Two of these units work side by side at the back of our rack server and share its load, so that one can be changed while the server runs.
We need a slim hot-swap power supply with its own fan, mains inlet, handle and status lamp, 300,000 a year.

1. Input 100–240 V AC, 50–60 Hz, through an IEC 60320 C14 inlet. Output 500 W at 12 V ±5 %, and 1 A of 12 V standby.
2. Full output for 10 ms after the mains fails. A dead unit must not pull its partner down.
3. At least 90 % efficient at full load. Air enters at the inner end at up to 40 °C and leaves at the rear no more than 20 °C warmer.
4. It takes our stocked fan: 40 × 40 × 28 mm, holes 32 mm apart.
5. The bay guides a case 68 mm wide and 40.5 mm high, each ±0.5 mm. Seen facing the inner end, a key needs 3 × 3 mm free at the upper right over the first 29 mm. A latch slot 3 mm deep lies in the left wall, 36 mm above the underside, its holding edge 183 mm from the case's inner end.
6. The server's socket takes a 1.57 mm card edge, 52.6 mm wide, standing 13.2 mm out of the case, its mid-plane 4.8 mm above the underside.
7. Whole length at most 270 mm, with anything that hangs at the rear. Mass at most 0.85 kg.
8. Swapped with one hand and no tools. Release takes 5–25 N of thumb force. Latched, it bears a 100 N pull on the handle.
9. It cannot be released while a cord is plugged in. Our cord connectors are 20–23 mm wide and up to 34 mm high.
10. 6.4 mm creepage from mains to output. No finger reaches the fan or live parts. Our own mouldings and insulation are V-0 grade.
11. We press sheet, mould plastics and build boards. We don't weld, and our moulds have no side slides.

The designer's answer:

The electrical load cases come first. 500 W at 12 V is 42 A. At 90 % efficiency the unit draws 556 W, which is 5.6 A at 100 V and well inside the inlet's 10 A. The other 56 W is heat. Carrying it off at a 20 °C rise takes 56 / (1.13 × 1005 × 20) = 2.5 l/s of air at 40 °C, and I plan for 2.7. The mechanical case is the 100 N pull with the latch home, because it runs through every piece from the handle to the catch.

**A 40 mm fan in a 40.5 mm bay**

The fan is almost as tall as the bay. With 0.8 mm sheet above and below it, the stack is 41.6 mm and the limit is 41.0. Sheet of 0.5 mm comes to exactly 41.0 with no play. So I leave the sheet out there: the cover is cut away above the fan and the floor ends 0.5 mm in front of it. The fan's top then lies at 40.3 mm, above the 40 mm case, and would catch the bay's edge on the way in. A lip on the cover, rising at 8° to 40.5 mm, leads that edge over.

Fan and inlet stand side by side in the outer panel. The inlet is upright, since its 22.5 mm flange beside the 40 mm fan fits the width and the 30.5 mm side would not.

The case is two shells of 0.8 mm galvanised steel. A closed tube with end plates would have fewer seams, but the board screws and the earth nut are reached only from above. So the base is an open tray with the outer panel folded from its right wall, and the cover brings the top, the sides and the air grille. The shells weigh about 0.27 kg. In 1.2 mm sheet they would add 0.13 kg and leave nothing of the mass limit for leads, solder and surface parts.

**Where the boards go**

The card edge is part of the main board. A separate edge board would need a joint in the 42 A path, and each milliohm there costs 1.8 W. The socket's height fixes the board's underside at 4 mm. That leaves 2.8 mm over the insulating film for clipped leads and low parts, and 31 mm above the board. The tallest part, the boost choke, ends 0.5 mm below the film roof.

The control circuits sit on two small upright boards. Laid flat they need 1,990 mm², or 33 mm more length on a 60 mm board. The unit is 246 mm long with its cord strap, so that would make 279 mm against 270.

For the conversion I choose a boost stage that holds two capacitors in parallel, of 330 and 68 µF, at 390 V, then a resonant half bridge and a transformer. The smaller capacitor stands between the larger one and the filter choke. A board screw there would be in its way, so that screw sits beyond the filter choke, with 4 mm between its head and the winding. Diodes on the output would lose 42 A × 0.5 V = 21 W of the 56 W, so MOSFETs rectify there. A second set opens on reverse current, so a dead unit does not load its partner. A small flyback converter feeds standby.

Five semiconductors are screwed to two sinks cut from one aluminium extrusion. The boost sink has 102 cm² for 15.5 W. I estimate about 105 °C at 2.7 l/s and 40 °C inlet air, still to be tested. The sinks sit at rectified mains, so a folded polycarbonate liner lines the case and a sheet of the same film roofs them.

**A latch that knows about the cord**

A leaf spring outside the left wall would widen the case to 68.8 mm, past 68.5. Inside there is room, and only the catch comes out at the side, through a window. The leaf is hard 301 strip, 12.9 × 0.8 mm, and bends over the 17.5 mm between its second rivet and its fold. Its stiffness is 190,000 × 0.55 / 17.5 = 5,970 N·mm/rad. Drawing the catch in by 3 mm turns it 4.1°, and the preload adds 2°. At the thumb, 55 mm away, that is about 12 N. The panel stops the leaf at 5°, with 0.6 mm of catch travel to spare. There the stress through the rivet hole is about 770 MPa, against a yield near 1,000. The peak at the hole's edge comes on top and is still to be worked out.

The thumb tab moves toward the fan, where the handle is, so one hand squeezes and pulls. A leg on the tab hangs beside the cord connector. With a 20 mm connector fitted it can move 1.6 mm, which draws the catch in by 1 mm and leaves about 2 mm engaged.

The handle is a loop screwed on with the fan's own screws. Its 12 mm grip stands in front of the fan's 20 mm hub, so it shades little of the outlet.

**Making and assembling 300,000**

Both shells and the latch spring come off progressive dies. That asks for one thickness per part, reliefs at the bends and threads in drawn collars. The handle (glass-filled nylon) and tab (PC-ABS) are moulded without slides: the handle's core passes through its own fan opening, and the tab is moulded over the spring's tail. Films are die-cut. Fan, inlet, magnetics, semiconductors, standoffs, screws and strap are bought.

Standoffs and earth stud are clinched into the base. The liner goes in, then the soldered board, its screws and the earth lead. Inlet, lamp and fan follow, then the film roof with the fan and lamp leads tied on top. Handle and fan screws come next. The cover, with the latch already riveted in, drops on and takes five flat screws and the label. The strap is last.

**Check against the brief**

1. Inlet: met, a C14 for 10 A. Input range, output and standby: to be tested. The voltage loop and soft start are only calculated, and it needs a least load of 1 A. If the server can draw less, which the buyer has yet to say, the loop must change. Load sharing: not shown, its circuit has to be worked out.
2. Hold-up: not shown yet. From 390 to 330 V the 330 µF capacitor alone gives 7.1 J, or 13 ms. At −20 % capacitance and the trough of the ripple it is about 9 ms. Buying to −10 % brings that to about 10 ms, with nothing to spare. So the second 450 V capacitor, of 68 µF, is in parallel, which gives 9 × 398 / 330 = 10.9 ms even at −20 %, if the half bridge holds full output down to 330 V, which is to be tested. Ageing can use up that margin, so the sum must be redone with end-of-life capacitance, and the 68 µF raised if it falls short. Isolation of a dead unit: to be tested.
3. Efficiency: to be tested. Sink devices, transformer and fan take 31.5 W of the 56 W. Air rise: to be tested. The fan moves 11.3 l/s free, and the grille opens 1,290 mm², 47 % of the end face.
4. Fan: met, 32 mm hole pitch.
5. Bay: met. The case is 68.0 × 40.5 mm over the lip, the step 3.3 × 3.3 × 29 mm, and the catch stands 3 mm out, 36 mm up, with its face at 183 mm.
6. Card edge: met, 52.6 × 13.2 mm and 1.6 mm thick, mid-plane at 4.8 mm.
7. Length: met, 246 mm. Mass: about 0.72 kg of 0.85, but leads, solder and surface parts are still to be added up.
8. One hand, no tools: met. Thumb force: about 12 N, to be tested. The 100 N pull: to be tested. The latch rivets see only about 14 MPa, but the handle's rim is only about 3 mm wide beside each foot, the panel has a 2 mm strip under the inlet, and the cover's hook overlaps the panel by just 7 × 1.4 mm. The stresses in these three must be calculated before release.
9. Cord interlock: about 2 mm of catch stays engaged. To be tested, since a connector can rock sideways. A 34 mm high connector clears the tab by 0.6 mm. A 23 mm wide one has just 0.1 mm beside the leg and 0.2 mm beside the fan screws' heads, so its fit is to be tested too, and the leg thinned if it binds.
10. Creepage: the main transformer's mains pins stand 7.1 mm from its core. The whole barrier is to be tested. Fingers: met, with openings of 6 mm at the grille and 4.8 mm at the fan against a 12 mm test finger. V-0: met for liner, roof, handle and tab.
11. No welds, no slides: met.

Two more limits are for the buyer to accept: the sinks are live, so nobody may work on an open unit under power or before its capacitors are discharged, and the unit does not meter its input.

design.py (build123d, millimetres) builds the pieces and their assembly, and ends with product, the parts list, where each made piece names the folder of its shop programs. Its other words: bodies: what moves as one, the first standing still; joins: how the copies of a body hold; joints: a tree, each at 0 in the pose drawn; stops: copies that meet at the end of a range; cables: drawn only; order: each copy with the way it comes from, and how far; show: about six seconds of the product at work; set: formed after fitting; part_of: the larger machine; in_place: wound, tied or threaded where it sits; limbs: a latch, tab or flap that bends as part of its piece; yearly: how many are made in a year; spec: the ratings, loads, sizes and flows of such a product; tools: tool points with their payload. Part 1 of 2:

FILE: design.py
"""Hot-swap server power supply, 100-240 V to 12 V, 500 W. The card edge is at -y, the handle at +y."""
import math

from build123d import *


# Case
W, L, H = 68, 186, 40
T, R = 0.8, 0.8  # sheet, inside bend radius
CORNER = 0.4  # radius of punched corners
RELIEF = T + R + 0.1  # a corner's notch just clears the bends
FIT = 0.1  # play a side between cover and base
COVER_X, BASE_X = W / 2 - T / 2, W / 2 - 1.5 * T - FIT  # middle planes of the side walls
SKIRT_Z, LIP_Z = 27.4, 4.4
WALL_Z, FLANGE_Z, PANEL_BEND = 36.9, 14, 31  # the base's right and left wall, the panel's left fold
HOOK_W = 13.5  # the cover's hook behind the outer panel
KEY_STEP, KEY_END, KEY_SLIT = 3.3, 29, 0.9  # the bay's key runs in this step
KEY_SEAM_Z = 33.8  # where the step's edge meets the skirt
SEAM = 0.25  # between folded edges that meet
TONGUE_Y, TONGUE_L = 41.4, 7.4  # the base's tongue that locates the cover
GRILLE_Z, GRILLE_AT = 6.2, (-2, 23.1)
WINDOW, WINDOW_PITCH = (13.5, 6), (14.75, 7.1)
RECESS, RECESS_Y, RECESS_DEPTH = (54.5, 125.5), 70.3, 0.25
LABEL, LABEL_AT, LABEL_T = (50, 112), (1.6, 76.4), 0.2
CUT_X, CUT_Y = -9, 153.2  # the cover's cut-out for the fan
RAMP_W, RAMP_L, RAMP_R, RAMP_ANGLE = 38.6, 3.6, 3, 8  # the lip in front of the fan
TOP_SCREW = (28.7, 147.8)
LEFT_SCREWS = [(15, 8), (160, 8), (180, 20)]  # y, z
RIGHT_SCREW = (35, 31.3)  # y, z
TAB_W, TAB_X = 8.6, 25.4  # the lug under the top screw
FLANGE_Y = 175  # where the outer panel's flange ends
M3, COLLAR_H = 3, 1  # tapped collars
CSK_DEPTH, SCREW_HEAD = 0.5, 5.2  # countersinks
STANDOFFS = [(-21.3, 7.6), (25.6, 25.6), (-25.6, 140.5), (20.5, 150), (5, 95)]
STANDOFF_D, STANDOFF_H = 4.2, 4
EARTH_STUD, DIMPLE_D, DIMPLE_H = (-25.6, 163), 8.4, 0.7  # the dimple takes the stud's head
M4, STUD_L, WASHER_T, RING_T, RING_L = 4, 6, 0.5, 0.75, 11

# Outer end
FAN, FAN_T, FAN_PITCH, FAN_AT = 40, 28, 32, (11.5, 20.3)  # 40 mm fan standard
FAN_BORE, FAN_HUB, FAN_FLANGE, FAN_HOLE, FAN_SCREW = 38, 20, 3.5, 3.5, 4
GUARD_RINGS, GUARD_SLOT, GUARD_SPOKE = (9.4, 15.4), 4.8, 1.6
INLET_AT, INLET_CUT, INLET_FLANGE = (-20, 15.8), (27.5, 20), (30.5, 22.5)  # IEC 60320 C14, upright
INLET_DEPTH, INLET_TAB, INLET_TAB_W, INLET_SNAPS = 16, 8, 6.3, 17
INLET_PINS = [(-7, -2, 14), (7, -2, 14), (0, 2, 17)]  # live, neutral, earth: place and length
LAMP_AT, LAMP_D, LAMP_HOLE, LAMP_L = (-11.6, 34), 3, 4.2, 9
HANDLE_PLATE, HANDLE_T = (40.2, 40), 2.5
HANDLE_BORE = 36
GRIP_W, GRIP_EDGE = 12, 2.4  # the loop's width and its rounded edges
GRIP_REACH, GRIP_L, GRIP_T, GRIP_DRAFT = 29, 22, 3.2, 3
STRAP_W, STRAP_T = 14, 1.5
STRAP_ROLL, STRAP_ROLL_AT = (16, 14), (0.8, 2.5)
STRAP_TAIL = [(2, 5), (-1.5, 14), (-10, 18.5)]
STRAP_TIP, STRAP_TIP_R, STRAP_SLANT = -9, 1.2, 24

# Latch
LEAF_T, LEAF_R, LEAF_JOG, LEAF_JOG_ANGLE = 0.8, 3.2, 1, 15
LEAF_PRELOAD = 2  # degrees by which the leaf is bent further toward the wall than it sits
LEAF_Y = (106, 138, 150, 166)  # root, joggle, start and end of the fold
LEAF_Z, CATCH_Z = 19, 35.6  # lower edge of the leaf, underside of the catch
CATCH_Y, CATCH_L, CATCH_OUT = 183, 7, 3
TAIL_X, TAIL_W, TAIL_IN, TAIL_KEY, TAIL_GUSSET = -23.2, 6.4, 10, 2.5, 2.4  # the tail in the thumb tab, its keying hole and its wider root
RIVETS, RIVET_D, RIVET_HEAD = [(111, 25.5), (132.5, 25.5)], 2.5, 3.6  # y, z
THUMB_Y, THUMB, THUMB_DROP, THUMB_RIDGE = 189.5, (9.6, 13.5, 4.8), 0.2, (2.2, 3)
THUMB_SLOT, THUMB_SLOT_AT, THUMB_SLOT_ANGLE = (4.8, 1.2, 0.4), (0.8, 8.2), 20
PLUG_ROOM = 23.2  # across the grip of an IEC 60320 C13 connector
LEG_T, LEG_H, LEG_KNEE, LEG_SLOPE, LEG_LINK = 2.4, 17, 4.5, 25, 8.5  # the tab's leg beside the connector
LATCH_PIVOT, LATCH_SWING, LATCH_PLAY = 141, 5, 0.5
LATCH_X = -W / 2 + T + LEAF_JOG
LATCH_STOP = LATCH_X + (TAIL_X + TAIL_W / 2 - LATCH_X) / math.cos(math.radians(LATCH_SWING)) + (L - LATCH_PIVOT) * math.tan(math.radians(LATCH_SWING))

# Boards
BOARD_T, BOARD_W, BOARD_Y = 1.6, 60, (1, 154.5)  # width and length
BOARD_Z = STANDOFF_H + BOARD_T
EDGE_W, EDGE_L, BEVEL, BEVEL_ANGLE = 52.6, 13.2, 1.1, 20  # card edge for a 1.57 socket
BOARD_NOTCH, BOARD_EAR = (25, 143.2), (-9, 157)
BOARD_R = 1  # the main board's routed corners
CONTROL_X, CONTROL_Y, CONTROL_Z = -28.2, (3, 49), (BOARD_Z, 35.5)  # length and height
HEADER_NETS = "PRESENT PSON PSOK ALERT SCL SDA ADDR IMON +12VSB GND VSB VF GND TEMP ENA ACOK FBK FBA".split()
HEADER_PITCH, HEADER_REACH, HEADER_Z = 2, 3.4, 3
PRIMARY_X, PRIMARY_Y, PRIMARY_Z = 2, (68, 89), (BOARD_Z, 35)  # the upright board with the mains side's controllers
PRIMARY_PINS = "HB HO - - - OPTO ISEN VCC DIS ISNS VSENSE PG PGND LO BOP".split()  # three pins are left out beside the floating pair
PRIMARY_NETS = [net for net in PRIMARY_PINS if net != "-"]
PRIMARY_PITCH, PRIMARY_REACH = 1.27, 2.6
LINER_T, LINER_W, LINER_Z = 0.4, 61.4, (35, 38.8, 18)  # its walls beside the output side, the mains side and the latch
ROOF_Y, ROOF_Z = (52, 148), 36.6  # the insulator over the live parts
ROOF_TABS, ROOF_TAB_L, ROOF_TAB_OUT, ROOF_PLAY = (60, 124), 8, 1.4, 0.2  # its tabs lie in notches of the liner
SINK_X, SINK_PLATE, SINK_W, SINK_FIN, SINK_PITCH = 18, 5, 11.5, 1, 3.2
SINKS = {"Boost heat sink": (119.5, 47), "Half-bridge heat sink": (81, 24)}  # middle and length along y
SINK_SCREW_Z, SINK_PIN, SINK_PIN_IN, SINK_PIN_END, KNURL = 17, 2, 5, 4, 0.08
SINK_FINS = [SINK_SCREW_Z + s * (2.6 + k * SINK_PITCH) for s, n in ((-1, 5), (1, 4)) for k in range(n)]  # below and above the screws
CHOKE_D, CHOKE_BORE, CHOKE_T, CHOKE_TURNS, CHOKE_WIRE = 26, 9.6, 12, 32, 0.9
BULK_D, BOOST_D, BOOST_T, RING_LIFT = 30, 30, 16, 0.5  # bulk capacitor, boost choke
CORES, CORE_LIFT = {"Transformer": (32, 20, 25), "Standby transformer": (19, 5, 16)}, 2  # ferrite, on the bobbin's floor
FUSE_PITCH, MAINS_PITCH, MAINS_PLUG = 7.6, 7.92, (11.8, 8.5, 16.5)
LOOP_R, LOOP_Z = 3.7, 32  # the inlet's leads arch over their plug
TO220_T, BRIDGE_T = 2.7, 3.5  # thickness under the screw
TO220_LEADS = [(-3.6, 2.54), (-7.5, 0), (-3.6, -2.54)]  # pins 1 to 3, with the back toward +x
LEAD_PLANE, LEAD_END = 2.5, -BOARD_T - 1.2  # from a semiconductor's back to its leads; their clipped ends

# Bought parts on the main board: lead diameter, leads about the part's origin, places on the board
ON_BOARD = {
    "Output choke": (2, [(x, 7.8) for x in (-10, -6.5, 6.5, 10)], [(14.8, 12.3)]),
    "Output capacitor": (0.6, [(2.5, 0), (-2.5, 0)], [(-9, 9.5)]),
    "Transformer": (1.8, [(1.5, 18), (-4.5, 18)] + [(x, -11) for x in (-12.5, -9.3, -3.2, 0, 3.2, 9.3, 12.5)], [(13.5, 47.5)]),
    "Standby transformer": (0.8, [(x, 11.5) for x in (6.5, 1.5, -3.5, -6.5)] + [(-3, -3.5), (3, -3.5)], [(-12.5, 53)]),
    "Bulk capacitor": (1.6, [(5, 0), (-5, 0)], [(-14.5, 88)]),
    "Hold-up capacitor": (0.8, [(3.75, 0), (-3.75, 0)], [(-19, 113.2)]),  # in parallel with the bulk capacitor
    "Boost choke": (1.2, [(3, 10), (3, -10)], [(0.5, 126)]),
    "Filter choke": (1, [(7, 3), (7, -3), (-7, 3), (-7, -3)], [(-19.2, 128.7)]),
    "Fuse": (0.8, [(0, 0), (0, FUSE_PITCH)], [(-11.3, 145.6)]),
    "Mains connector": (1.4, [(MAINS_PITCH / 2, 0), (-MAINS_PITCH / 2, 0)], [(-20.5, 151.8)]),  # live, neutral
    "Bridge rectifier": (1.2, [(-3.9, y) for y in (7.62, 2.54, -2.54, -7.62)], [(SINK_X, 131.5)]),
    "Boost diode": (0.8, TO220_LEADS[::2], [(SINK_X, 102)]),
    "Boost MOSFET": (0.8, TO220_LEADS, [(SINK_X, 114)]),
    "MOSFET": (0.8, TO220_LEADS, [(SINK_X, 87), (SINK_X, 75)]),
    "Solder pin": (SINK_PIN, [(0, 0)], [(SINK_X + SINK_PLATE / 2, y + s * (n / 2 - SINK_PIN_END)) for y, n in SINKS.values() for s in (-1, 1)]),
    "Pin header": (0.5, [(HEADER_REACH, k * HEADER_PITCH) for k in range(len(HEADER_NETS))], [(CONTROL_X + BOARD_T, 13)]),
    "Primary header": (0.4, [(PRIMARY_REACH, PRIMARY_PINS.index(net) * PRIMARY_PITCH) for net in PRIMARY_NETS], [(PRIMARY_X + BOARD_T, 69.5)]),
}
LEAD_PLAY = 0.3
DEVICES = [(y, BRIDGE_T if name == "Bridge rectifier" else TO220_T) for name in ("Bridge rectifier", "Boost diode", "Boost MOSFET", "MOSFET") for _, y in ON_BOARD[name][2]]
HEADER_HOLES = {name: [(ON_BOARD[name][2][0][1] + y, BOARD_Z + HEADER_Z) for _, y in ON_BOARD[name][1]] for name in ("Pin header", "Primary header")}
LEAD_D, LANES = 1, 6  # the fan's and the LED's leads lie side by side on top of the insulator
TIE_X, TIE_Y, TIE_W, TIE_T, TIE_HEAD = -5, (57, 143), 1.8, 0.8, (3.8, 3.6, 3)  # their cable ties
TIE_SLOT = (1.5, 2.6)
FAN_PLUG, LAMP_PLUG, WIRE_PITCH = (39.5, 32), (32, 32), 2  # y, z of pin 1 on the control board

UP = (Align.CENTER, Align.CENTER, Align.MIN)
CUT = Mode.SUBTRACT


def at_x(x):
    """Sketch in y, z; the normal is +x."""
    return Plane.YZ.offset(x)


def at_y(y):
    """Sketch in x, z; the normal is -y."""
    return Plane.XZ.offset(-y)


def block(x, y, z, mode=Mode.ADD):
    with Locations((x[0], y[0], z[0])):
        Box(x[1] - x[0], y[1] - y[0], z[1] - z[0], align=Align.MIN, mode=mode)


def folded(plane, middle_line, width, t=T, r=R):
    """Sheet that follows a middle line round its bends."""
    points = [Vector(p) for p in middle_line]
    ways = [(b - a).normalized() for a, b in zip(points, points[1:])]
    mitres = [Vector(-u.Y - v.Y, u.X + v.X) * t / 2 / (1 + u.dot(v)) for u, v in zip(ways[:1] + ways, ways + ways[-1:])]
    with BuildPart() as sheet:
        with BuildSketch(plane) as section:
            Polygon(*[p - m for p, m in zip(points, mitres)], *reversed([p + m for p, m in zip(points, mitres)]))
            for p, m, u, v in zip(points[1:], mitres[1:], ways, ways[1:]):
                inward = m if u.cross(v).Z > 0 else -m
                fillet(section.vertices().sort_by_distance(p + inward)[0], r)
                fillet(section.vertices().sort_by_distance(p - inward)[0], r + t)
        extrude(amount=width, dir=plane.z_dir)
    return sheet.part


def punched_corners(sheet, t=T):
    """The outline's corners, but for those in the tight reliefs at the bends."""
    tight = {v for e in sheet.edges() if e.length < CORNER for v in e.vertices()}
    return sheet.edges().filter_by(GeomType.LINE).filter_by(lambda e: abs(e.length - t) < 1e-4 and tight.isdisjoint(e.vertices()))


def screw_seats():
    """The case screws: on the cover's outside, z pointing out."""
    return [Plane((*TOP_SCREW, H)).location, Plane((W / 2, *RIGHT_SCREW), z_dir=(1, 0, 0)).location,
            *[Plane((-W / 2, *at), z_dir=(-1, 0, 0)).location for at in LEFT_SCREWS]]


def collar_seats():
    """The case screws' threads, on the base's inside. The cover lies on the lug and has play beside the walls."""
    return [seat * Pos(Z=-2 * T - (FIT if k else 0)) for k, seat in enumerate(screw_seats())]


def rivet_seats():
    return [Plane((-W / 2, *at), z_dir=(-1, 0, 0)).location for at in RIVETS]


def make_ramp():
    """The lip that leads the bay's edge over the fan."""
    top, root, rise = H - T / 2, CUT_Y + 0.3, math.radians(RAMP_ANGLE)
    tip = (root + RAMP_L * math.cos(rise), top + RAMP_L * math.sin(rise))
    with BuildPart() as ramp:
        add(folded(at_x(FAN_AT[0] - RAMP_W / 2), [(root - 2, top), (root, top), tip], RAMP_W))
        fillet(punched_corners(ramp).group_by(Axis.Y)[-1], RAMP_R)
    return ramp.part


def make_cover():
    top, key_x, key_z = H - T / 2, COVER_X - KEY_STEP, H - T / 2 - KEY_STEP
    left_wall, skirt = [(-COVER_X, T / 2), (-COVER_X, top)], (W / 2 - T, W / 2)
    inner, hook_y = W / 2 - KEY_STEP - RELIEF, L + T / 2 + 2 * FIT
    with BuildPart() as cover:
        add(folded(at_y(L), left_wall + [(CUT_X, top)], L))
        add(folded(at_y(CUT_Y), left_wall + [(COVER_X, top), (COVER_X, SKIRT_Z)], CUT_Y - KEY_END - KEY_SLIT))
        # keying step; the skirt runs on under it to the front
        add(folded(at_y(KEY_END), left_wall + [(key_x, top), (key_x, key_z), (COVER_X, key_z), (COVER_X, KEY_SEAM_Z + SEAM)], KEY_END))
        block(skirt, (0, KEY_END + KEY_SLIT), (SKIRT_Z, KEY_SEAM_Z))
        block((CUT_X, inner), (KEY_END, KEY_END + KEY_SLIT), (H - T, H))  # a slit frees the step's upper bend
        # the base's tongue fills this slot flush
        block((BASE_X - T / 2 - FIT / 2, W / 2), (TONGUE_Y - (TONGUE_L + FIT) / 2, TONGUE_Y + (TONGUE_L + FIT) / 2), (H - RELIEF, H), CUT)
        # grille
        block((-W / 2, W / 2), (0, RELIEF), (H - RELIEF + 0.05, H), CUT)
        add(folded(at_x(-W / 2 + RELIEF), [(5, top), (T / 2, top), (T / 2, GRILLE_Z)], W / 2 - RELIEF + inner))
        block((-W / 2 + T + SEAM, W / 2 - KEY_STEP - T - SEAM), (0, T), (GRILLE_Z, H - RELIEF))
        block((0, W / 2 - T - SEAM), (0, T), (GRILLE_Z, H - KEY_STEP - T - R))
        add(make_ramp())
        # hook that takes the handle's pull from the outer panel, and roofs the latch's tail
        block((CUT_X - HOOK_W - 1, CUT_X), (L - R - 0.5, L), (H - T, H), CUT)
        add(folded(at_x(CUT_X - HOOK_W), [(L - 5, top), (hook_y, top), (hook_y, CATCH_Z + LEAF_T + LATCH_PLAY)], HOOK_W))
        # window for the catch
        block((-W / 2, -W / 2 + T), (CATCH_Y - CATCH_L - 1.5, CATCH_Y + 0.8), (CATCH_Z - LATCH_PLAY, CATCH_Z + LEAF_T + LATCH_PLAY), CUT)
        fillet(punched_corners(cover).filter_by(lambda e: abs(e.center().Z - KEY_SEAM_Z) > 2 * SEAM), CORNER)
        with BuildSketch(at_y(T)):
            with Locations(GRILLE_AT), GridLocations(*WINDOW_PITCH, 4, 4):
                RectangleRounded(*WINDOW, 0.6)
        extrude(amount=T, mode=CUT)
        for z, mode in ((H - T, Mode.ADD), (H, CUT)):  # recess for the label
            with BuildSketch(Plane.XY.offset(z)):
                with Locations((0, RECESS_Y)):
                    RectangleRounded(*RECESS, 1)
            extrude(amount=-RECESS_DEPTH, taper=45, mode=mode)
        for seats, head in ((screw_seats(), SCREW_HEAD), (rivet_seats(), RIVET_HEAD)):
            with Locations(*seats):
                CounterSinkHole(head / 2 - CSK_DEPTH, head / 2, T, 90)
    return cover.part


def make_base():
    wall_in, panel_y, floor_end = BASE_X - T / 2, L - T / 2, L - T - FAN_T - 0.5
    inner = BASE_X + T / 2 - RELIEF
    floor = [(-BASE_X, FLANGE_Z), (-BASE_X, T / 2)]
    with BuildPart() as base:
        add(folded(at_y(floor_end), floor + [(BASE_X, T / 2), (BASE_X, WALL_Z)], floor_end - RELIEF))
        add(folded(at_y(FLANGE_Y - 1), floor + [(CUT_X, T / 2)], FLANGE_Y - 1 - RELIEF))
        block((-inner, CUT_X), (RELIEF, L - T - 0.2), (0, T))
        # a lip on each side, clear of the card edge's rounded root; between them air enters under the board
        for side in (-1, 1):
            start, bend_end, corner = (side * x for x in (EDGE_W / 2 + BOARD_R + 0.2, inner, BASE_X + T / 2))
            add(folded(at_x(min(start, bend_end)), [(5, T / 2), (T / 2, T / 2), (T / 2, LIP_Z)], abs(bend_end - start)))
            block(sorted((start, corner)), (0, T), (RELIEF, LIP_Z))
        # right wall: low under the keying step, with a tongue and a screw lug, full height beside the fan
        wall = (wall_in, wall_in + T)
        block(wall, (RELIEF, TONGUE_Y), (H - KEY_STEP - T - R - FIT, H), CUT)
        block(wall, (TONGUE_Y - TONGUE_L / 2, TONGUE_Y + TONGUE_L / 2), (SKIRT_Z, H))
        add(folded(at_y(TOP_SCREW[1] + TAB_W / 2), [(BASE_X, SKIRT_Z), (BASE_X, H - 1.5 * T), (TAB_X, H - 1.5 * T)], TAB_W))
        block(wall, (CUT_Y + 0.5, L - RELIEF), (RELIEF, H - 0.1))
        # outer panel, folded from the right wall
        add(folded(Plane.XY.offset(RELIEF), [(BASE_X, CUT_Y + 0.5), (BASE_X, panel_y), (0, panel_y)], H - 2 * RELIEF))
        add(folded(Plane.XY.offset(RELIEF), [(0, panel_y), (-BASE_X, panel_y), (-BASE_X, FLANGE_Y)], PANEL_BEND))
        block((-inner, inner), (L - T, L), (0, H - T - R - 0.1))
        block((CUT_X + 0.3, inner), (L - T, L), (0, H))
        block((TAIL_X - TAIL_W / 2 - TAIL_GUSSET - LATCH_PLAY, LATCH_STOP), (L - T, L), (CATCH_Z - LATCH_PLAY, H), CUT)  # the notch's side stops the latch
        fillet(punched_corners(base), CORNER)
        with BuildSketch(at_y(L)):
            with Locations(FAN_AT):
                for r in reversed(GUARD_RINGS):
                    Circle(r + GUARD_SLOT / 2)
                    Circle(r - GUARD_SLOT / 2, mode=CUT)
                for angle in (45, -45):
                    Rectangle(FAN, GUARD_SPOKE, rotation=angle, mode=CUT)
                with GridLocations(FAN_PITCH, FAN_PITCH, 2, 2):
                    Circle(FAN_SCREW / 2 + 0.1)
            with Locations(INLET_AT):
                RectangleRounded(*INLET_CUT, 1.5, rotation=90)
            with Locations(LAMP_AT):
                Circle(LAMP_HOLE / 2)
        extrude(amount=T, mode=CUT)
        with Locations(*[seat * Pos(Z=-COLLAR_H) for seat in collar_seats()]):  # tapped collars
            Cylinder((M3 + T) / 2, COLLAR_H, align=UP)
            Cylinder(M3 / 2, COLLAR_H + T, align=UP, mode=CUT)
        with Locations(*STANDOFFS):
            Cylinder(STANDOFF_D / 2, T, align=UP, mode=CUT)
        for z, mode in ((T, Mode.ADD), (0, CUT)):
            with Locations((*EARTH_STUD, z)):
                Cone(DIMPLE_D / 2 + DIMPLE_H, DIMPLE_D / 2, DIMPLE_H, align=UP, mode=mode)
        with Locations(EARTH_STUD):
            Cylinder(M4 / 2, DIMPLE_H + T, align=UP, mode=CUT)
    return base.part

def make_latch_spring():
    """A leaf on the cover's left wall; its top edge folds in to a flat arm with the catch and the thumb tab's tail."""
    root, jog, fold, end = LEAF_Y
    wall, bend = -W / 2 + T, LEAF_R + LEAF_T
    x0, x1 = wall + LEAF_T / 2, LATCH_X + LEAF_T / 2
    arm_x, web_z = LATCH_X + bend + 0.5, CATCH_Z + LEAF_T - bend - 0.5
    left, right, tip = TAIL_X - TAIL_W / 2, TAIL_X + TAIL_W / 2, THUMB_Y + TAIL_IN
    with BuildPart() as latch:
        add(folded(Plane.XY.offset(LEAF_Z), [(x0, root), (x0, jog), (x1, jog + LEAF_JOG / math.tan(math.radians(LEAF_JOG_ANGLE))), (x1, end)], web_z - LEAF_Z, LEAF_T, LEAF_R))
        add(folded(at_y(end), [(x1, LEAF_Z), (x1, CATCH_Z + LEAF_T / 2), (arm_x + 1, CATCH_Z + LEAF_T / 2)], end - fold, LEAF_T, LEAF_R))
        with BuildSketch(Plane.XY.offset(CATCH_Z)):
            Polygon((arm_x, fold), (arm_x + 3, fold), (right, end), (right, tip - 1.5), (right - 0.8, tip), (left + 0.8, tip), (left, tip - 1.5),
                    (left, THUMB_Y - 0.5), (left - TAIL_GUSSET, L + T), (left - TAIL_GUSSET, CATCH_Y),
                    (-W / 2 - CATCH_OUT, CATCH_Y), (-W / 2 - CATCH_OUT, CATCH_Y - 1.5), (wall + 0.5, CATCH_Y - CATCH_L - 1),  # catch and its ramp
                    (wall + 0.5, CATCH_Y - CATCH_L - 2.5), (wall, CATCH_Y - CATCH_L - 3.5), (wall, end + 3), (arm_x, end + 3))  # heel, which presses on the wall
        extrude(amount=LEAF_T)
        fillet(punched_corners(latch, LEAF_T), CORNER)
        with Locations(*[seat * Pos(Z=-T) for seat in rivet_seats()]):
            Hole(RIVET_HEAD / 2 - CSK_DEPTH, LEAF_T)
        with Locations((TAIL_X, THUMB_Y + TAIL_IN / 2, CATCH_Z)):
            Hole(TAIL_KEY / 2, LEAF_T)
    return latch.part


def latch_in_tab():
    return THUMB_SEAT.inverse() * make_latch_spring()

def above_leg():
    """The room over the leg's sloping back, left of the tab."""
    run = THUMB[1] + THUMB_RIDGE[1] + 3 - LEG_KNEE
    fall = run * math.tan(math.radians(LEG_SLOPE))
    with BuildPart() as room:
        with BuildSketch(at_x(-THUMB[0] / 2)):
            Polygon((LEG_KNEE, 0), (LEG_KNEE + run, -fall), (LEG_KNEE + run + fall, 0))
        extrude(amount=-THUMB[0])
    return room.part


def make_thumb_tab():
    """Moulded over the latch's tail, which lies about z = 0. Its leg meets a fitted mains connector, so the cord comes out first."""
    (w, length, h), ridge = THUMB, THUMB_RIDGE[0]
    top, bottom, tip = h / 2 - THUMB_DROP, -h / 2 - THUMB_DROP, length + THUMB_RIDGE[1]
    leg_x = INLET_AT[0] - PLUG_ROOM / 2 - TAIL_X
    with BuildPart() as leg:
        with BuildSketch() as plan:
            Polygon((leg_x - LEG_T, 0), (leg_x, 0), (leg_x, tip), (leg_x - LEG_T, tip))
            fillet(plan.vertices().group_by(Axis.Y)[-1], 1)  # leads the connector in
        extrude(amount=-LEG_H, taper=0.6)
        with BuildSketch(at_y(LEG_LINK)) as link:
            Polygon((leg_x - 1, 0), (leg_x - 1, bottom - 1), (leg_x - 0.1, bottom - 1), (leg_x - 0.1, bottom), (-w / 2, bottom), (-w / 2, 0))
            fillet(link.vertices().sort_by_distance((leg_x, bottom))[0], 0.8)
        extrude(amount=LEG_LINK)
        add(above_leg(), mode=CUT)
    with BuildPart() as tab:
        with BuildSketch() as plan:
            Polygon((-w / 2, 0), (w / 2, 0), (w / 2, length), (ridge - w / 2, length), (ridge - w / 2, tip), (-w / 2, tip))
            fillet(plan.vertices().sort_by_distance((-w / 2, 0))[1:], 0.8)
        extrude(amount=top, taper=1)
        fillet(tab.edges().group_by(Axis.Z)[-1], 0.5)
        extrude(plan.sketch, bottom)
        add(leg.part)
        with BuildSketch(Plane.XY.offset(top)):
            with Locations(THUMB_SLOT_AT):
                SlotOverall(*THUMB_SLOT[:2], rotation=THUMB_SLOT_ANGLE)
        extrude(amount=-THUMB_SLOT[2], mode=CUT)
        add(latch_in_tab(), mode=CUT)
    return tab.part


def grip_arch(inset):
    """The handle's loop in y, z, so far inside its outer face."""
    root, tip = HANDLE_PLATE[1] / 2 - 0.3 - inset, GRIP_L / 2 - inset
    with BuildSketch(Plane.YZ) as arch:
        Polygon((-root, HANDLE_T), (root, HANDLE_T), (tip, GRIP_REACH - inset), (-tip, GRIP_REACH - inset))
        fillet(arch.vertices().group_by(Axis.Y)[-1], 5 - inset)
    return arch.sketch


def grip_taper():
    """The loop's width, with its draft."""
    with BuildPart() as taper:
        with BuildSketch(Plane.XZ):
            with Locations((0, HANDLE_T)):
                Trapezoid(GRIP_W, GRIP_REACH, 90 - GRIP_DRAFT, align=UP[1:])
        extrude(amount=FAN, both=True)
    return taper.part


def make_handle():
    with BuildPart() as handle:
        extrude(grip_arch(0), GRIP_W, both=True)
        add(grip_taper(), mode=Mode.INTERSECT)
        fillet(handle.edges().filter_by(lambda e: abs(e.center().X) > 1 and e.center().Z > HANDLE_T + 1), GRIP_EDGE)
        extrude(grip_arch(GRIP_T), GRIP_W, both=True, mode=CUT)
        with BuildSketch():
            RectangleRounded(*HANDLE_PLATE, 1)
            Circle(HANDLE_BORE / 2, mode=CUT)
            with GridLocations(FAN_PITCH, FAN_PITCH, 2, 2):
                Circle(FAN_SCREW / 2 + 0.1, mode=CUT)
        extrude(amount=HANDLE_T)
    return handle.part


def make_strap():
    # Hook-and-loop tape for the mains cord, with its end free. Its turns round the grip are one solid roll
    top, slant = STRAP_W / 2, STRAP_W * math.tan(math.radians(STRAP_SLANT))
    with BuildPart() as strap:
        with BuildSketch():
            with BuildLine():
                ThreePointArc(*STRAP_TAIL)
            trace(line_width=STRAP_T)
        extrude(amount=top, both=True)
        with BuildSketch(Plane.XZ) as end:
            Polygon((STRAP_TIP + slant, -top), (STRAP_W, -top), (STRAP_W, top), (STRAP_TIP, top))
            fillet(end.vertices().sort_by(Axis.X)[:2], STRAP_TIP_R)
        extrude(amount=-2 * STRAP_W, mode=Mode.INTERSECT)
        with BuildSketch():
            with Locations(STRAP_ROLL_AT):
                Ellipse(STRAP_ROLL[0] / 2, STRAP_ROLL[1] / 2)
        extrude(amount=top, both=True)
        Box(GRIP_W - 2 * (GRIP_REACH - GRIP_T - HANDLE_T) * math.tan(math.radians(GRIP_DRAFT)), GRIP_T, STRAP_W, mode=CUT)
    return strap.part


def make_label():
    with BuildPart() as label:
        with BuildSketch():
            RectangleRounded(*LABEL, 1.5)
        extrude(amount=LABEL_T)
    return label.part


def make_top_insulator():
    """A roof over the mains side. The low-voltage leads run outside it, tied on through two pairs of slots."""
    with BuildPart() as film:
        with BuildSketch() as plan:
            with Locations((0, sum(ROOF_Y) / 2)):
                Rectangle(LINER_W - 2 * (LINER_T + ROOF_PLAY), ROOF_Y[1] - ROOF_Y[0])
            with Locations(*[(0, y) for y in ROOF_TABS]):
                Rectangle(LINER_W + 2 * ROOF_TAB_OUT, ROOF_TAB_L)
            with Locations(BOARD_NOTCH):  # passes the screw lug
                Rectangle(W, W, align=Align.MIN, mode=CUT)
            fillet(plan.vertices(), 0.5)
            with Locations(*[(TIE_X, y) for y in TIE_Y]), GridLocations(LANES * LEAD_D + TIE_SLOT[0], 0, 2, 1):
                RectangleRounded(*TIE_SLOT, 0.5, mode=CUT)
        extrude(amount=LINER_T)
    return film.part


def make_liner():
    x, z, (front, high, low) = LINER_W / 2 - LINER_T / 2, T + LINER_T / 2, LINER_Z
    with BuildPart() as liner:
        add(folded(at_y(BOARD_EAR[1] - 0.5), [(-x, high), (-x, z), (x, z), (x, high)], BOARD_EAR[1] - 0.5 - RELIEF, LINER_T, LINER_T))
        block((-W / 2, W / 2), (0, ROOF_Y[0]), (front, H), CUT)  # passes under the keying step
        block((-W / 2, 0), (LEAF_Y[1] - 2, L), (low, H), CUT)  # room for the latch
        block((BOARD_NOTCH[0], W / 2), (BOARD_NOTCH[1], L), (0, H), CUT)  # passes the screw lug
        with Locations(*[(0, y, ROOF_Z) for y in ROOF_TABS]):
            Box(W, ROOF_TAB_L + 2 * ROOF_PLAY, H, align=UP, mode=CUT)
        fillet(punched_corners(liner, LINER_T), 0.5)
        with Locations(*STANDOFFS):
            Hole(STANDOFF_D / 2 + 0.2)
    return liner.part


def board_outline():
    x, tongue, (front, rear) = BOARD_W / 2, EDGE_W / 2, BOARD_Y
    with BuildSketch() as outline:
        Polygon((-tongue, -EDGE_L), (tongue, -EDGE_L), (tongue, front), (x, front), (x, BOARD_NOTCH[1]), BOARD_NOTCH, (BOARD_NOTCH[0], rear),
                (BOARD_EAR[0], rear), BOARD_EAR, (-x, BOARD_EAR[1]), (-x, front), (-tongue, front))
        fillet(outline.vertices(), BOARD_R)
    return outline.sketch


def make_main_board():
    rise = BEVEL * math.tan(math.radians(BEVEL_ANGLE))
    with BuildPart() as board:
        extrude(board_outline(), BOARD_T)
        with BuildSketch(Plane.YZ):
            Polygon((-EDGE_L, 0), (BEVEL - EDGE_L, 0), (-EDGE_L, rise))
            Polygon((-EDGE_L, BOARD_T), (-EDGE_L, BOARD_T - rise), (BEVEL - EDGE_L, BOARD_T))
        extrude(amount=EDGE_W, both=True, mode=CUT)
        with Locations(*STANDOFFS):
            Hole(M3 / 2 + 0.1)
        for d, leads, places in ON_BOARD.values():
            with Locations(*places), Locations(*leads):
                Hole((d + LEAD_PLAY) / 2)
    return board.part


def upright_outline(y, z):
    """The board stands upright: its x and y are the product's y and z."""
    with BuildSketch() as outline:
        with Locations((y[0], z[0])):
            RectangleRounded(y[1] - y[0], z[1] - z[0], 1, align=Align.MIN)
    return outline.sketch


def make_upright_board(y, z, header):
    with BuildPart() as board:
        extrude(upright_outline(y, z), BOARD_T)
        with Locations(*HEADER_HOLES[header]):
            Hole((ON_BOARD[header][0] + LEAD_PLAY) / 2)
    return board.part


def make_control_board():
    return make_upright_board(CONTROL_Y, CONTROL_Z, "Pin header")


def make_primary_board():
    return make_upright_board(PRIMARY_Y, PRIMARY_Z, "Primary header")


def sink_profile():
    with BuildSketch() as profile:
        Rectangle(SINK_PLATE, SINK_FINS[-1] + SINK_FIN / 2, align=Align.MIN)
        with Locations(*[(0, z) for z in SINK_FINS]):
            Rectangle(SINK_W, SINK_FIN, align=(Align.MIN, Align.CENTER))
        with Locations(*[(0, z) for z in SINK_FINS[-3:]]):  # over the semiconductors, in the open air stream
            Rectangle(SINK_W - SINK_PLATE, SINK_FIN, align=(Align.MAX, Align.CENTER))
        fillet(profile.vertices(), 0.4)
    return profile.sketch


def sink_holes(name):
    """Where along the sink its screws and its solder pins sit."""
    middle, length = SINKS[name]
    return [[y - middle for y in ys if abs(y - middle) < length / 2] for ys in ([y for y, _ in DEVICES], [y for _, y in ON_BOARD["Solder pin"][2]])]


def make_heat_sink(name):
    screws, pins = sink_holes(name)
    with BuildPart() as sink:
        extrude(Plane.XZ * sink_profile(), SINKS[name][1] / 2, both=True)
        with Locations(*[Plane((0, y, SINK_SCREW_Z), z_dir=(-1, 0, 0)) for y in screws]):
            Hole(M3 / 2, SINK_W)
        with Locations(*[(SINK_PLATE / 2, y) for y in pins]):
            Hole(SINK_PIN / 2, SINK_PIN_IN + 1)
    return sink.part


def make_boost_heat_sink():
    return make_heat_sink("Boost heat sink")


def make_half_bridge_heat_sink():
    return make_heat_sink("Half-bridge heat sink")


# Bought parts. Those on the main board stand on z = 0; hidden ones are outlines with their leads
def leads(name, top):
    d, places, _ = ON_BOARD[name]
    with Locations(*[(x, y, LEAD_END) for x, y in places]):
        Cylinder(d / 2, top - LEAD_END, align=UP)


def ring(plane, d, bore, t):
    """A wound ring core, centred on the plane."""
    with BuildPart() as core:
        with Locations(plane):
            Cylinder(d / 2, t)
            Cylinder(bore / 2, t, mode=CUT)
        fillet(core.edges().filter_by(GeomType.CIRCLE), (d - bore) / 5)
    return core.part


def make_output_choke():
    # The winding is several strands in parallel; each turn is a closed loop here
    axis = Plane((0, 0, CHOKE_D / 2 + 0.5), z_dir=(0, 1, 0))
    with BuildPart() as turn:
        with BuildSketch(Plane.XZ):
            with Locations(((CHOKE_D + CHOKE_BORE) / 4, 0)):
                RectangleRounded((CHOKE_D - CHOKE_BORE) / 2, CHOKE_T, 3.5)
        extrude(amount=CHOKE_WIRE / 2, both=True)
    with BuildPart() as choke:
        leads("Output choke", 1)
        for x, y in ON_BOARD["Output choke"][1]:  # the winding's ends rise behind the ring
            block((x - 1.1, x + 1.1), (2.3, y + 1.1), (0, 11 if abs(x) > 8 else 6))
        add(ring(axis, CHOKE_D - 1.6, CHOKE_BORE + 1.6, CHOKE_T - 1.6))
        add([axis.location * at * turn.part for at in PolarLocations(0, CHOKE_TURNS)])
    return choke.part


def make_capacitor(name, d, h):
    with BuildPart() as can:
        Cylinder(d / 2, h, align=UP)
        fillet(can.edges().filter_by(GeomType.CIRCLE), 0.8)
        leads(name, 1)
    return can.part


def make_transformer(name):
    """The core counts as output side: it stands on the bobbin's closed floor, which carries the mains pins 6.4 clear of it."""
    (w, depth, h), rows = CORES[name], [y for _, y in ON_BOARD[name][1]]
    with BuildPart() as transformer:
        block((1 - w / 2, w / 2 - 1), (min(rows) - 2, max(rows) + 2), (0, CORE_LIFT))
        with Locations((0, 0, CORE_LIFT)):
            Box(w, depth, h, align=UP)
        with Locations((0, 0, CORE_LIFT + 3)):
            Cylinder(0.4 * w, h - 6, align=UP)
        leads(name, 1)
    return transformer.part


def make_fuse():
    """It stands on one cap; the other cap's lead comes down beside it. Without its shrink sleeve."""
    d = ON_BOARD["Fuse"][0]
    with BuildPart() as fuse:
        Cylinder(5.5 / 2, 21.5, align=UP)
        leads("Fuse", 23.5)
        block((-d / 2 - 0.1, d / 2 + 0.1), (-d, FUSE_PITCH + d), (23, 23 + d))
    return fuse.part


def make_mains_connector():
    # The header with the plug of the inlet's leads on it, as one block
    with BuildPart() as connector:
        Box(*MAINS_PLUG, align=UP)
        leads("Mains connector", 1)
    return connector.part


def make_ring_choke(name, facing, d, t, foot):
    with BuildPart() as choke:
        Box(*foot, 2, align=UP)
        add(ring(Plane((0, 0, d / 2 + RING_LIFT), z_dir=facing), d, 0.35 * d, t))
        leads(name, 1)
    return choke.part


def make_device(name, w, h, t, under_screw):
    """A fully moulded semiconductor with formed leads; its back lies on x = 0."""
    top = SINK_SCREW_Z + 3.4
    with BuildPart() as device:
        block((-under_screw, 0), (-w / 2, w / 2), (top - h, top))
        block((-t, 0), (-w / 2, w / 2), (top - h, SINK_SCREW_Z - 3.4))
        with Locations(Plane((0, 0, SINK_SCREW_Z), z_dir=(1, 0, 0))):
            Hole(M3 / 2 + 0.1, t)
        d, places, _ = ON_BOARD[name]
        leads(name, top - h + 0.5)
        for x, y in places:
            block((x - d / 2 - 0.1, -LEAD_PLANE), (y - d / 2 - 0.1, y + d / 2 + 0.1), (top - h - 0.4, top - h + 0.6))
    return device.part


def make_solder_pin():
    with BuildPart() as pin:
        leads("Solder pin", 0)
        Cylinder((SINK_PIN + KNURL) / 2, SINK_PIN_IN, align=UP)  # the knurl is plain here
    return pin.part


def make_pin_header(name):
    d, places, _ = ON_BOARD[name]
    with BuildPart() as header:
        block((0, 2), (-1, places[-1][1] + 1), (HEADER_Z - 1, HEADER_Z + 1))
        leads(name, HEADER_Z)
        with Locations(*[Plane((-BOARD_T - 0.8, y, HEADER_Z), z_dir=(1, 0, 0)) for _, y in places]):
            Cylinder(d / 2, BOARD_T + 0.8, align=UP)
        for x, y in places:
            block((1, x + 0.3), (y - 0.3, y + 0.3), (HEADER_Z - 0.3, HEADER_Z + 0.3))
    return header.part


def make_fan_frame():
    """The outlet, with the motor's struts, lies on z = 0."""
    post = (FAN - FAN_PITCH) / 2
    with BuildPart() as frame:
        with BuildSketch(Plane.XY, Plane.XY.offset(FAN_T - FAN_FLANGE)):
            RectangleRounded(FAN, FAN, post - 0.2)
        extrude(amount=FAN_FLANGE)
        with BuildSketch():
            Circle(FAN / 2 - 0.1)
            with GridLocations(FAN_PITCH, FAN_PITCH, 2, 2):
                Circle(post - 0.5)
        extrude(amount=FAN_T)
        Hole(FAN_BORE / 2)
        with GridLocations(FAN_PITCH, FAN_PITCH, 2, 2):
            Hole(FAN_HOLE / 2)
        Cylinder(FAN_HUB / 2, 3, align=UP)
        for angle in (45, -45):
            Box(FAN - 1, GUARD_SPOKE, 3, rotation=(0, 0, angle), align=UP)
    return frame.part


def make_fan_rotor():
    low, depth = 3.4, FAN_T - 4.4
    with BuildPart() as rotor:
        with Locations((0, 0, low + 0.6 * depth)), PolarLocations(FAN_BORE / 2 - 6, 5):
            Box(9, 17, 1.2, rotation=(55, 0, 0))  # flat blades
        with Locations((0, 0, low)):
            Cylinder(FAN_HUB / 2, depth, align=UP)
    return rotor.part


def make_inlet():
    """IEC 60320 C14, snap-in; the flange's back lies on z = 0 and the cord comes from +z."""
    face, floor = 3, 3 - 18
    with BuildPart() as inlet:
        with BuildSketch():
            RectangleRounded(*INLET_FLANGE, 2)
        extrude(amount=face)
        with BuildSketch():
            RectangleRounded(INLET_CUT[0] - 0.4, INLET_CUT[1] - 0.4, 2.3)
        extrude(amount=-INLET_DEPTH)
        with BuildSketch(Plane.XY.offset(face)) as recess:
            Rectangle(24.25, 16.3)
            chamfer(recess.vertices().group_by(Axis.Y)[-1], 4.5)
        extrude(amount=floor - face, mode=CUT)
        for x, y, length in INLET_PINS:
            block((x - 1, x + 1), (y - 2, y + 2), (floor, floor + length))
            block((x - 0.4, x + 0.4), (y - INLET_TAB_W / 2, y + INLET_TAB_W / 2), (-INLET_DEPTH - INLET_TAB, floor))
        with BuildSketch(at_x(-INLET_SNAPS / 2), at_x(INLET_SNAPS / 2)):  # two snaps on each long side, behind the panel
            Polygon((INLET_CUT[1] / 2 - 0.5, -T - 0.1), (INLET_CUT[1] / 2 - 0.5, -T - 7), (INLET_CUT[1] / 2 + 0.8, -T - 0.1))
            mirror(about=Plane.YZ)
        extrude(amount=2, both=True)
    return inlet.part


def make_cable_tie():
    """Drawn tight round the leads and the film between its slots, whose underside lies on z = 0."""
    room = (LANES * LEAD_D, LINER_T + LEAD_D)
    with BuildPart() as tie:
        with BuildSketch(Plane.XZ):
            with Locations((0, room[1] / 2)):
                RectangleRounded(room[0] + 2 * TIE_T, room[1] + 2 * TIE_T, TIE_T)
                Rectangle(*room, mode=CUT)
        extrude(amount=TIE_W / 2, both=True)
        with Locations((0, 0, -TIE_HEAD[2])):
            Box(*TIE_HEAD, align=UP)
    return tie.part


def make_lamp():
    """An LED moulded into a holder that snaps in from inside, so that its plug needn't pass the hole. The panel's outside lies on z = 0."""
    r = LAMP_HOLE / 2 - 0.05
    with BuildPart() as lamp:
        with BuildSketch(Plane.XZ):
            Polygon((0, -LAMP_L), (r, -LAMP_L), (r, -T - 0.8), (r + 0.6, -T - 0.8), (r + 0.6, -T), (r, -T), (r, 0.1), (r + 0.4, 0.1), (r - 0.15, 1.2),
                    (LAMP_D / 2, 1.2), (LAMP_D / 2, 2.8), (0, 2.8))
        revolve(axis=Axis.Z)
        fillet(lamp.edges().group_by(Axis.Z)[-1], 1.4)
    return lamp.part


def cross_recess(z, size):
    for angle in (0, 90):
        with Locations((0, 0, z)):
            Box(size, size / 4, size * 0.7, rotation=(0, 0, angle), mode=CUT)


def make_pan_screw(d, length, head_d, head_h):
    with BuildPart() as screw:
        Cylinder(head_d / 2, head_h, align=UP)
        fillet(screw.edges().group_by(Axis.Z)[-1], head_h / 2)
        with Locations((0, 0, -length)):
            Cylinder(d / 2, length, align=UP)
        cross_recess(head_h, d)
    return screw.part


def flat_head(head_d, d, length):
    with Locations((0, 0, -CSK_DEPTH)):
        Cone(head_d / 2 - CSK_DEPTH, head_d / 2, CSK_DEPTH, align=UP)
    with Locations((0, 0, -length)):
        Cylinder(d / 2, length, align=UP)


def make_case_screw():
    with BuildPart() as screw:
        flat_head(SCREW_HEAD, M3, 3)
        cross_recess(0, 2.6)
    return screw.part


def make_rivet():
    with BuildPart() as rivet:
        flat_head(RIVET_HEAD, RIVET_D, T + LEAF_T)
        with Locations((0, 0, -T - LEAF_T - 0.8)):
            Cylinder(RIVET_HEAD / 2, 0.8, align=UP)
    return rivet.part


def make_sleeve(d, bore, h):
    # A standoff without its flush head and clinch groove, or a washer without its teeth
    with BuildPart() as sleeve:
        Cylinder(d / 2, h, align=UP)
        Hole(bore / 2)
    return sleeve.part

def make_stud():
    with BuildPart() as stud:
        Cylinder(M4 / 2, STUD_L, align=UP)
        with Locations((0, 0, -0.6)):
            Cylinder(5.8 / 2, 0.6, align=UP)
    return stud.part


def make_nut():
    with BuildPart() as nut:
        with BuildSketch():
            RegularPolygon(7 / 2, 6, major_radius=False)
            Circle(M4 / 2, mode=CUT)
        extrude(amount=3.2)
    return nut.part


def make_ring_terminal():
    with BuildPart() as terminal:
        with BuildSketch():
            Circle(4)
            Rectangle(6.8, 2.8, align=(Align.MIN, Align.CENTER))
            Circle(4.3 / 2, mode=CUT)
        extrude(amount=RING_T)
        with BuildSketch(at_x(RING_L)):
            with Locations((0, 1.65)):
                Circle(1.65)
                Circle(0.9, mode=CUT)
        extrude(amount=-4.8)
    return terminal.part


def on_board(name):
    return [Pos(x, y, BOARD_Z) for x, y in ON_BOARD[name][2]]


def outward(x, y, z, x_dir=(1, 0, 0)):
    return Plane((x, y, z), x_dir, (0, 1, 0)).location


THUMB_SEAT = Pos(TAIL_X, THUMB_Y, CATCH_Z + LEAF_T / 2)
FAN_SEAT = Plane((FAN_AT[0], L - T, FAN_AT[1]), (1, 0, 0), (0, -1, 0)).location
HANDLE_SEAT = outward(FAN_AT[0], L, FAN_AT[1], (-1, 0, 0))
INLET_SEAT = outward(INLET_AT[0], L, INLET_AT[1], (0, 0, -1))
LAMP_SEAT = outward(LAMP_AT[0], L, LAMP_AT[1])
STUD_SEAT = Pos(*EARTH_STUD, DIMPLE_H)

if __name__ == "__main__":
    mosfet, case_screw, rivet, pin = make_device("MOSFET", 10.2, 16, 4.6, TO220_T), make_case_screw(), make_rivet(), make_solder_pin()
    standoff, fan_screw = make_sleeve(STANDOFF_D, M3, STANDOFF_H), make_pan_screw(FAN_SCREW, 12, 7.6, 3.4)

    board_screw, device_screw = make_pan_screw(M3, 5, 5.6, 2.4), make_pan_screw(M3, 8, 5.6, 2.4)
    assembly = Compound(children=[
        Location() * make_base(),  # Base-1
        Location() * make_cover(),  # Cover-1
        Location() * make_latch_spring(),  # Latch spring-1
        THUMB_SEAT * make_thumb_tab(),  # Thumb tab-1
        HANDLE_SEAT * make_handle(),  # Handle-1
        Pos(FAN_AT[0], L + GRIP_REACH - GRIP_T / 2, FAN_AT[1]) * make_strap(),  # Cord strap-1
        Pos(*LABEL_AT, H - RECESS_DEPTH) * make_label(),  # Label-1
        Pos(Z=ROOF_Z) * make_top_insulator(),  # Top insulator-1
        Location() * make_liner(),  # Liner-1
        Pos(Z=STANDOFF_H) * make_main_board(),  # Main board-1
        at_x(CONTROL_X).location * make_control_board(),  # Control board-1
        at_x(PRIMARY_X).location * make_primary_board(),  # Primary board-1
        Pos(SINK_X, SINKS["Boost heat sink"][0], BOARD_Z) * make_boost_heat_sink(),  # Boost heat sink-1
        Pos(SINK_X, SINKS["Half-bridge heat sink"][0], BOARD_Z) * make_half_bridge_heat_sink(),  # Half-bridge heat sink-1
        on_board("Output choke")[0] * make_output_choke(),  # Output choke-1
        on_board("Output capacitor")[0] * make_capacitor("Output capacitor", 12.5, 30),  # Output capacitor-1
        on_board("Bulk capacitor")[0] * make_capacitor("Bulk capacitor", BULK_D, 30),  # Bulk capacitor-1
        on_board("Hold-up capacitor")[0] * make_capacitor("Hold-up capacitor", 18, 25),  # Hold-up capacitor-1
        on_board("Transformer")[0] * make_transformer("Transformer"),  # Transformer-1
        on_board("Standby transformer")[0] * make_transformer("Standby transformer"),  # Standby transformer-1
        on_board("Boost choke")[0] * make_ring_choke("Boost choke", (1, 0, 0), BOOST_D, BOOST_T, (12, 24)),  # Boost choke-1
        on_board("Filter choke")[0] * make_ring_choke("Filter choke", (0, 1, 0), 21, 10, (18, 9)),  # Filter choke-1
        on_board("Fuse")[0] * make_fuse(),  # Fuse-1
        on_board("Mains connector")[0] * make_mains_connector(),  # Mains connector-1
        on_board("Bridge rectifier")[0] * make_device("Bridge rectifier", 22, 18.4, BRIDGE_T, BRIDGE_T),  # Bridge rectifier-1
        on_board("Boost diode")[0] * make_device("Boost diode", 10.2, 16, 4.6, TO220_T),  # Boost diode-1
        on_board("Boost MOSFET")[0] * make_device("Boost MOSFET", 10.2, 16, 4.6, TO220_T),  # Boost MOSFET-1
        *[place * mosfet for place in on_board("MOSFET")],  # MOSFET
        *[place * pin for place in on_board("Solder pin")],  # Solder pin
        on_board("Pin header")[0] * make_pin_header("Pin header"),  # Pin header-1
        on_board("Primary header")[0] * make_pin_header("Primary header"),  # Primary header-1
        *[Plane((SINK_X - t, y, BOARD_Z + SINK_SCREW_Z), z_dir=(-1, 0, 0)).location * device_screw for y, t in DEVICES],  # Device screw
        FAN_SEAT * make_fan_frame(),  # Fan frame-1
        FAN_SEAT * make_fan_rotor(),  # Fan rotor-1
        *[HANDLE_SEAT * Pos(Z=HANDLE_T) * at * fan_screw for at in GridLocations(FAN_PITCH, FAN_PITCH, 2, 2)],  # Fan screw
        INLET_SEAT * make_inlet(),  # Mains inlet-1
        LAMP_SEAT * make_lamp(),  # Status LED-1
        *[Pos(TIE_X, y, ROOF_Z) * make_cable_tie() for y in TIE_Y],  # Cable tie
        *[Pos(*at) * standoff for at in STANDOFFS],  # Standoff
        *[Pos(*at, BOARD_Z) * board_screw for at in STANDOFFS],  # Board screw
        STUD_SEAT * make_stud(),  # Earth stud-1
        STUD_SEAT * Pos(Z=T) * make_sleeve(8, 4.3, WASHER_T),  # Toothed washer-1
        STUD_SEAT * Pos(Z=T + WASHER_T) * make_ring_terminal(),  # Earth terminal-1
        STUD_SEAT * Pos(Z=T + WASHER_T + RING_T) * make_nut(),  # Earth nut-1
        *[seat * case_screw for seat in screw_seats()],  # Case screw
        *[seat * rivet for seat in rivet_seats()],  # Rivet
    ])


def copies(name, count):
    return [f"{name}-{k + 1}" for k in range(count)]


def wire(d, colour, *points):
    """A lead through points, each with the way it runs there."""
    return {"d": d, "finish": f"{colour} plastic", "through": [["case", list(at), list(way)] for at, way in points]}


def inlet_tab(k):
    return tuple((INLET_SEAT * Pos(*INLET_PINS[k][:2], -INLET_DEPTH - INLET_TAB + 1)).position)


def mains_lead(k, colour):
    """From the inlet's tab, up behind the connector and down into its plug, with the slack to lift the plug off its posts."""
    x, y, z = (on_board("Mains connector")[0] * Pos(*ON_BOARD["Mains connector"][1][k], MAINS_PLUG[2])).position
    tab, forward, down = inlet_tab(k), (0, -1, 0), (0, 0, -1)
    foot = (x, y + 2 * LOOP_R, tab[2] + math.hypot(x - tab[0], LOOP_R))
    return wire(2.4, colour, (tab, forward), (foot, ABOVE), ((*foot[:2], LOOP_Z - LOOP_R), ABOVE), ((x, y + LOOP_R, LOOP_Z), forward),
                ((x, y, LOOP_Z - LOOP_R), down), ((x, y, z), down))


def harness(start, lane, end, colours):
    """Thin leads from the outer end, over the insulator and through the ties, to their plug on the control board."""
    forward = (0, -1, 0)
    return [wire(LEAD_D, colour, ((start[0] + k * LEAD_D, *start[1:]), forward),
                 *[((TIE_X + (lane + k - (LANES - 1) / 2) * LEAD_D, y, ROOF_Z + LINER_T + LEAD_D / 2), forward) for y in reversed(ROOF_Y)],
                 ((CONTROL_X + BOARD_T + 5, end[0] + (len(colours) - 1 - k) * WIRE_PITCH, end[1]), (-1, 0, 0))) for k, colour in enumerate(reversed(colours))]


FAN_NAME = "axial fan 40 x 40 x 28, 12 V 7 W, 24 CFM 400 Pa, four-wire"
SOLDERED = ["Output choke-1", "Output capacitor-1", "Bulk capacitor-1", "Hold-up capacitor-1", "Transformer-1", "Standby transformer-1", "Boost choke-1", "Filter choke-1", "Fuse-1", "Mains connector-1"]
ON_SINKS = {"Boost heat sink-1": ["Bridge rectifier-1", "Boost diode-1", "Boost MOSFET-1"], "Half-bridge heat sink-1": ["MOSFET-1", "MOSFET-2"]}
ABOVE, BEHIND, LEFT, RIGHT = [0, 0, 1], [0, 1, 0], [-1, 0, 0], [1, 0, 0]

product = {
    "name": "Hot-swap server power supply, 500 W",
    "yearly": 300000,
    "part_of": "rack server",
    "pieces": {
        "Base": {"folder": "base", "material": "galvanised steel DX51D", "finish": "zinc steel"},
        "Cover": {"folder": "cover", "material": "galvanised steel DX51D", "finish": "zinc steel"},
        "Latch spring": {"folder": "latch_spring", "material": "stainless spring steel 301", "finish": "stainless steel"},
        "Thumb tab": {"folder": "thumb_tab", "material": "PC-ABS V0", "finish": "#7d3443 plastic"},
        "Handle": {"folder": "handle", "material": "PA6-GF30 V0", "finish": "black plastic"},
        "Label": {"folder": "label", "material": "PET", "finish": "#78c3f5 plastic"},
        "Top insulator": {"folder": "top_insulator", "material": "PC V0", "finish": "black plastic"},
        "Liner": {"folder": "liner", "material": "PC V0", "finish": "black plastic"},
        "Main board": {"folder": "main_board", "material": "FR4", "finish": "#b0923a plastic"},
        "Control board": {"folder": "control_board", "material": "FR4", "finish": "#2f7040 plastic"},
        "Primary board": {"folder": "primary_board", "material": "FR4", "finish": "#2f7040 plastic"},
        "Boost heat sink": {"folder": "boost_heat_sink", "material": "aluminium 6063-T6", "finish": "aluminium"},
        "Half-bridge heat sink": {"folder": "half_bridge_heat_sink", "material": "aluminium 6063-T6", "finish": "aluminium"},
        "Output choke": {"bought": "ring choke 26 x 12, 1 uH 45 A", "material": "copper", "finish": "copper", "grams": 32},
        "Output capacitor": {"bought": "electrolytic capacitor 3300 uF 16 V 105 C, 12.5 x 30", "material": "aluminium", "finish": "#2c2a33 plastic", "grams": 6},
        "Bulk capacitor": {"bought": "snap-in electrolytic capacitor 330 uF 450 V 105 C, 30 x 30", "material": "aluminium", "finish": "#3a2622 plastic", "grams": 34},
        "Hold-up capacitor": {"bought": "electrolytic capacitor 68 uF 450 V 105 C, 18 x 25", "material": "aluminium", "finish": "#3a2622 plastic", "grams": 10},
        "Transformer": {"bought": "resonant transformer PQ32/25, 16:1:1, leakage 24 uH, magnetising 140 uH, reinforced insulation from primary to secondary and core, loss 5 W", "material": "ferrite", "finish": "#d8b830 plastic", "grams": 85},
        "Standby transformer": {"bought": "flyback transformer EE19, 1 mH, 12 V 1.5 A, bias winding 18 V, reinforced insulation from primary to secondary and core", "material": "ferrite", "finish": "#d8b830 plastic", "grams": 11},
        "Boost choke": {"bought": "ring choke 30 x 16, 90 turns on a 27 mm high-flux core, 600 uH, 320 uH at 10 A peak, 6 A rms", "material": "copper", "finish": "copper", "grams": 58},
        "Filter choke": {"bought": "common-mode choke 21 x 10, 2 x 4 mH 6 A", "material": "copper", "finish": "copper", "grams": 16},
        "Fuse": {"bought": "ceramic fuse 5 x 20 with leads, T10A H 250 V, breaks 1500 A", "material": "ceramic", "finish": "black plastic", "grams": 1.5},
        "Mains connector": {"bought": "wire-to-board connector JST VH, two poles 7.92 apart, 10 A 250 V, locking", "material": "pa6", "finish": "white plastic", "grams": 2},
        "Bridge rectifier": {"bought": "bridge rectifier GBU8K, 800 V 8 A, loss 9 W", "material": "epoxy", "finish": "black plastic", "grams": 4},
        "Boost diode": {"bought": "silicon carbide diode 600 V 6 A, TO-220F, loss 2 W", "material": "epoxy", "finish": "black plastic", "grams": 2},
        "Boost MOSFET": {"bought": "MOSFET 600 V 0.06 ohm, TO-220F, loss 4.5 W", "material": "epoxy", "finish": "black plastic", "grams": 2},
        "MOSFET": {"bought": "MOSFET 600 V 0.19 ohm, fast body diode, TO-220F, loss 2 W", "material": "epoxy", "finish": "black plastic", "grams": 2},
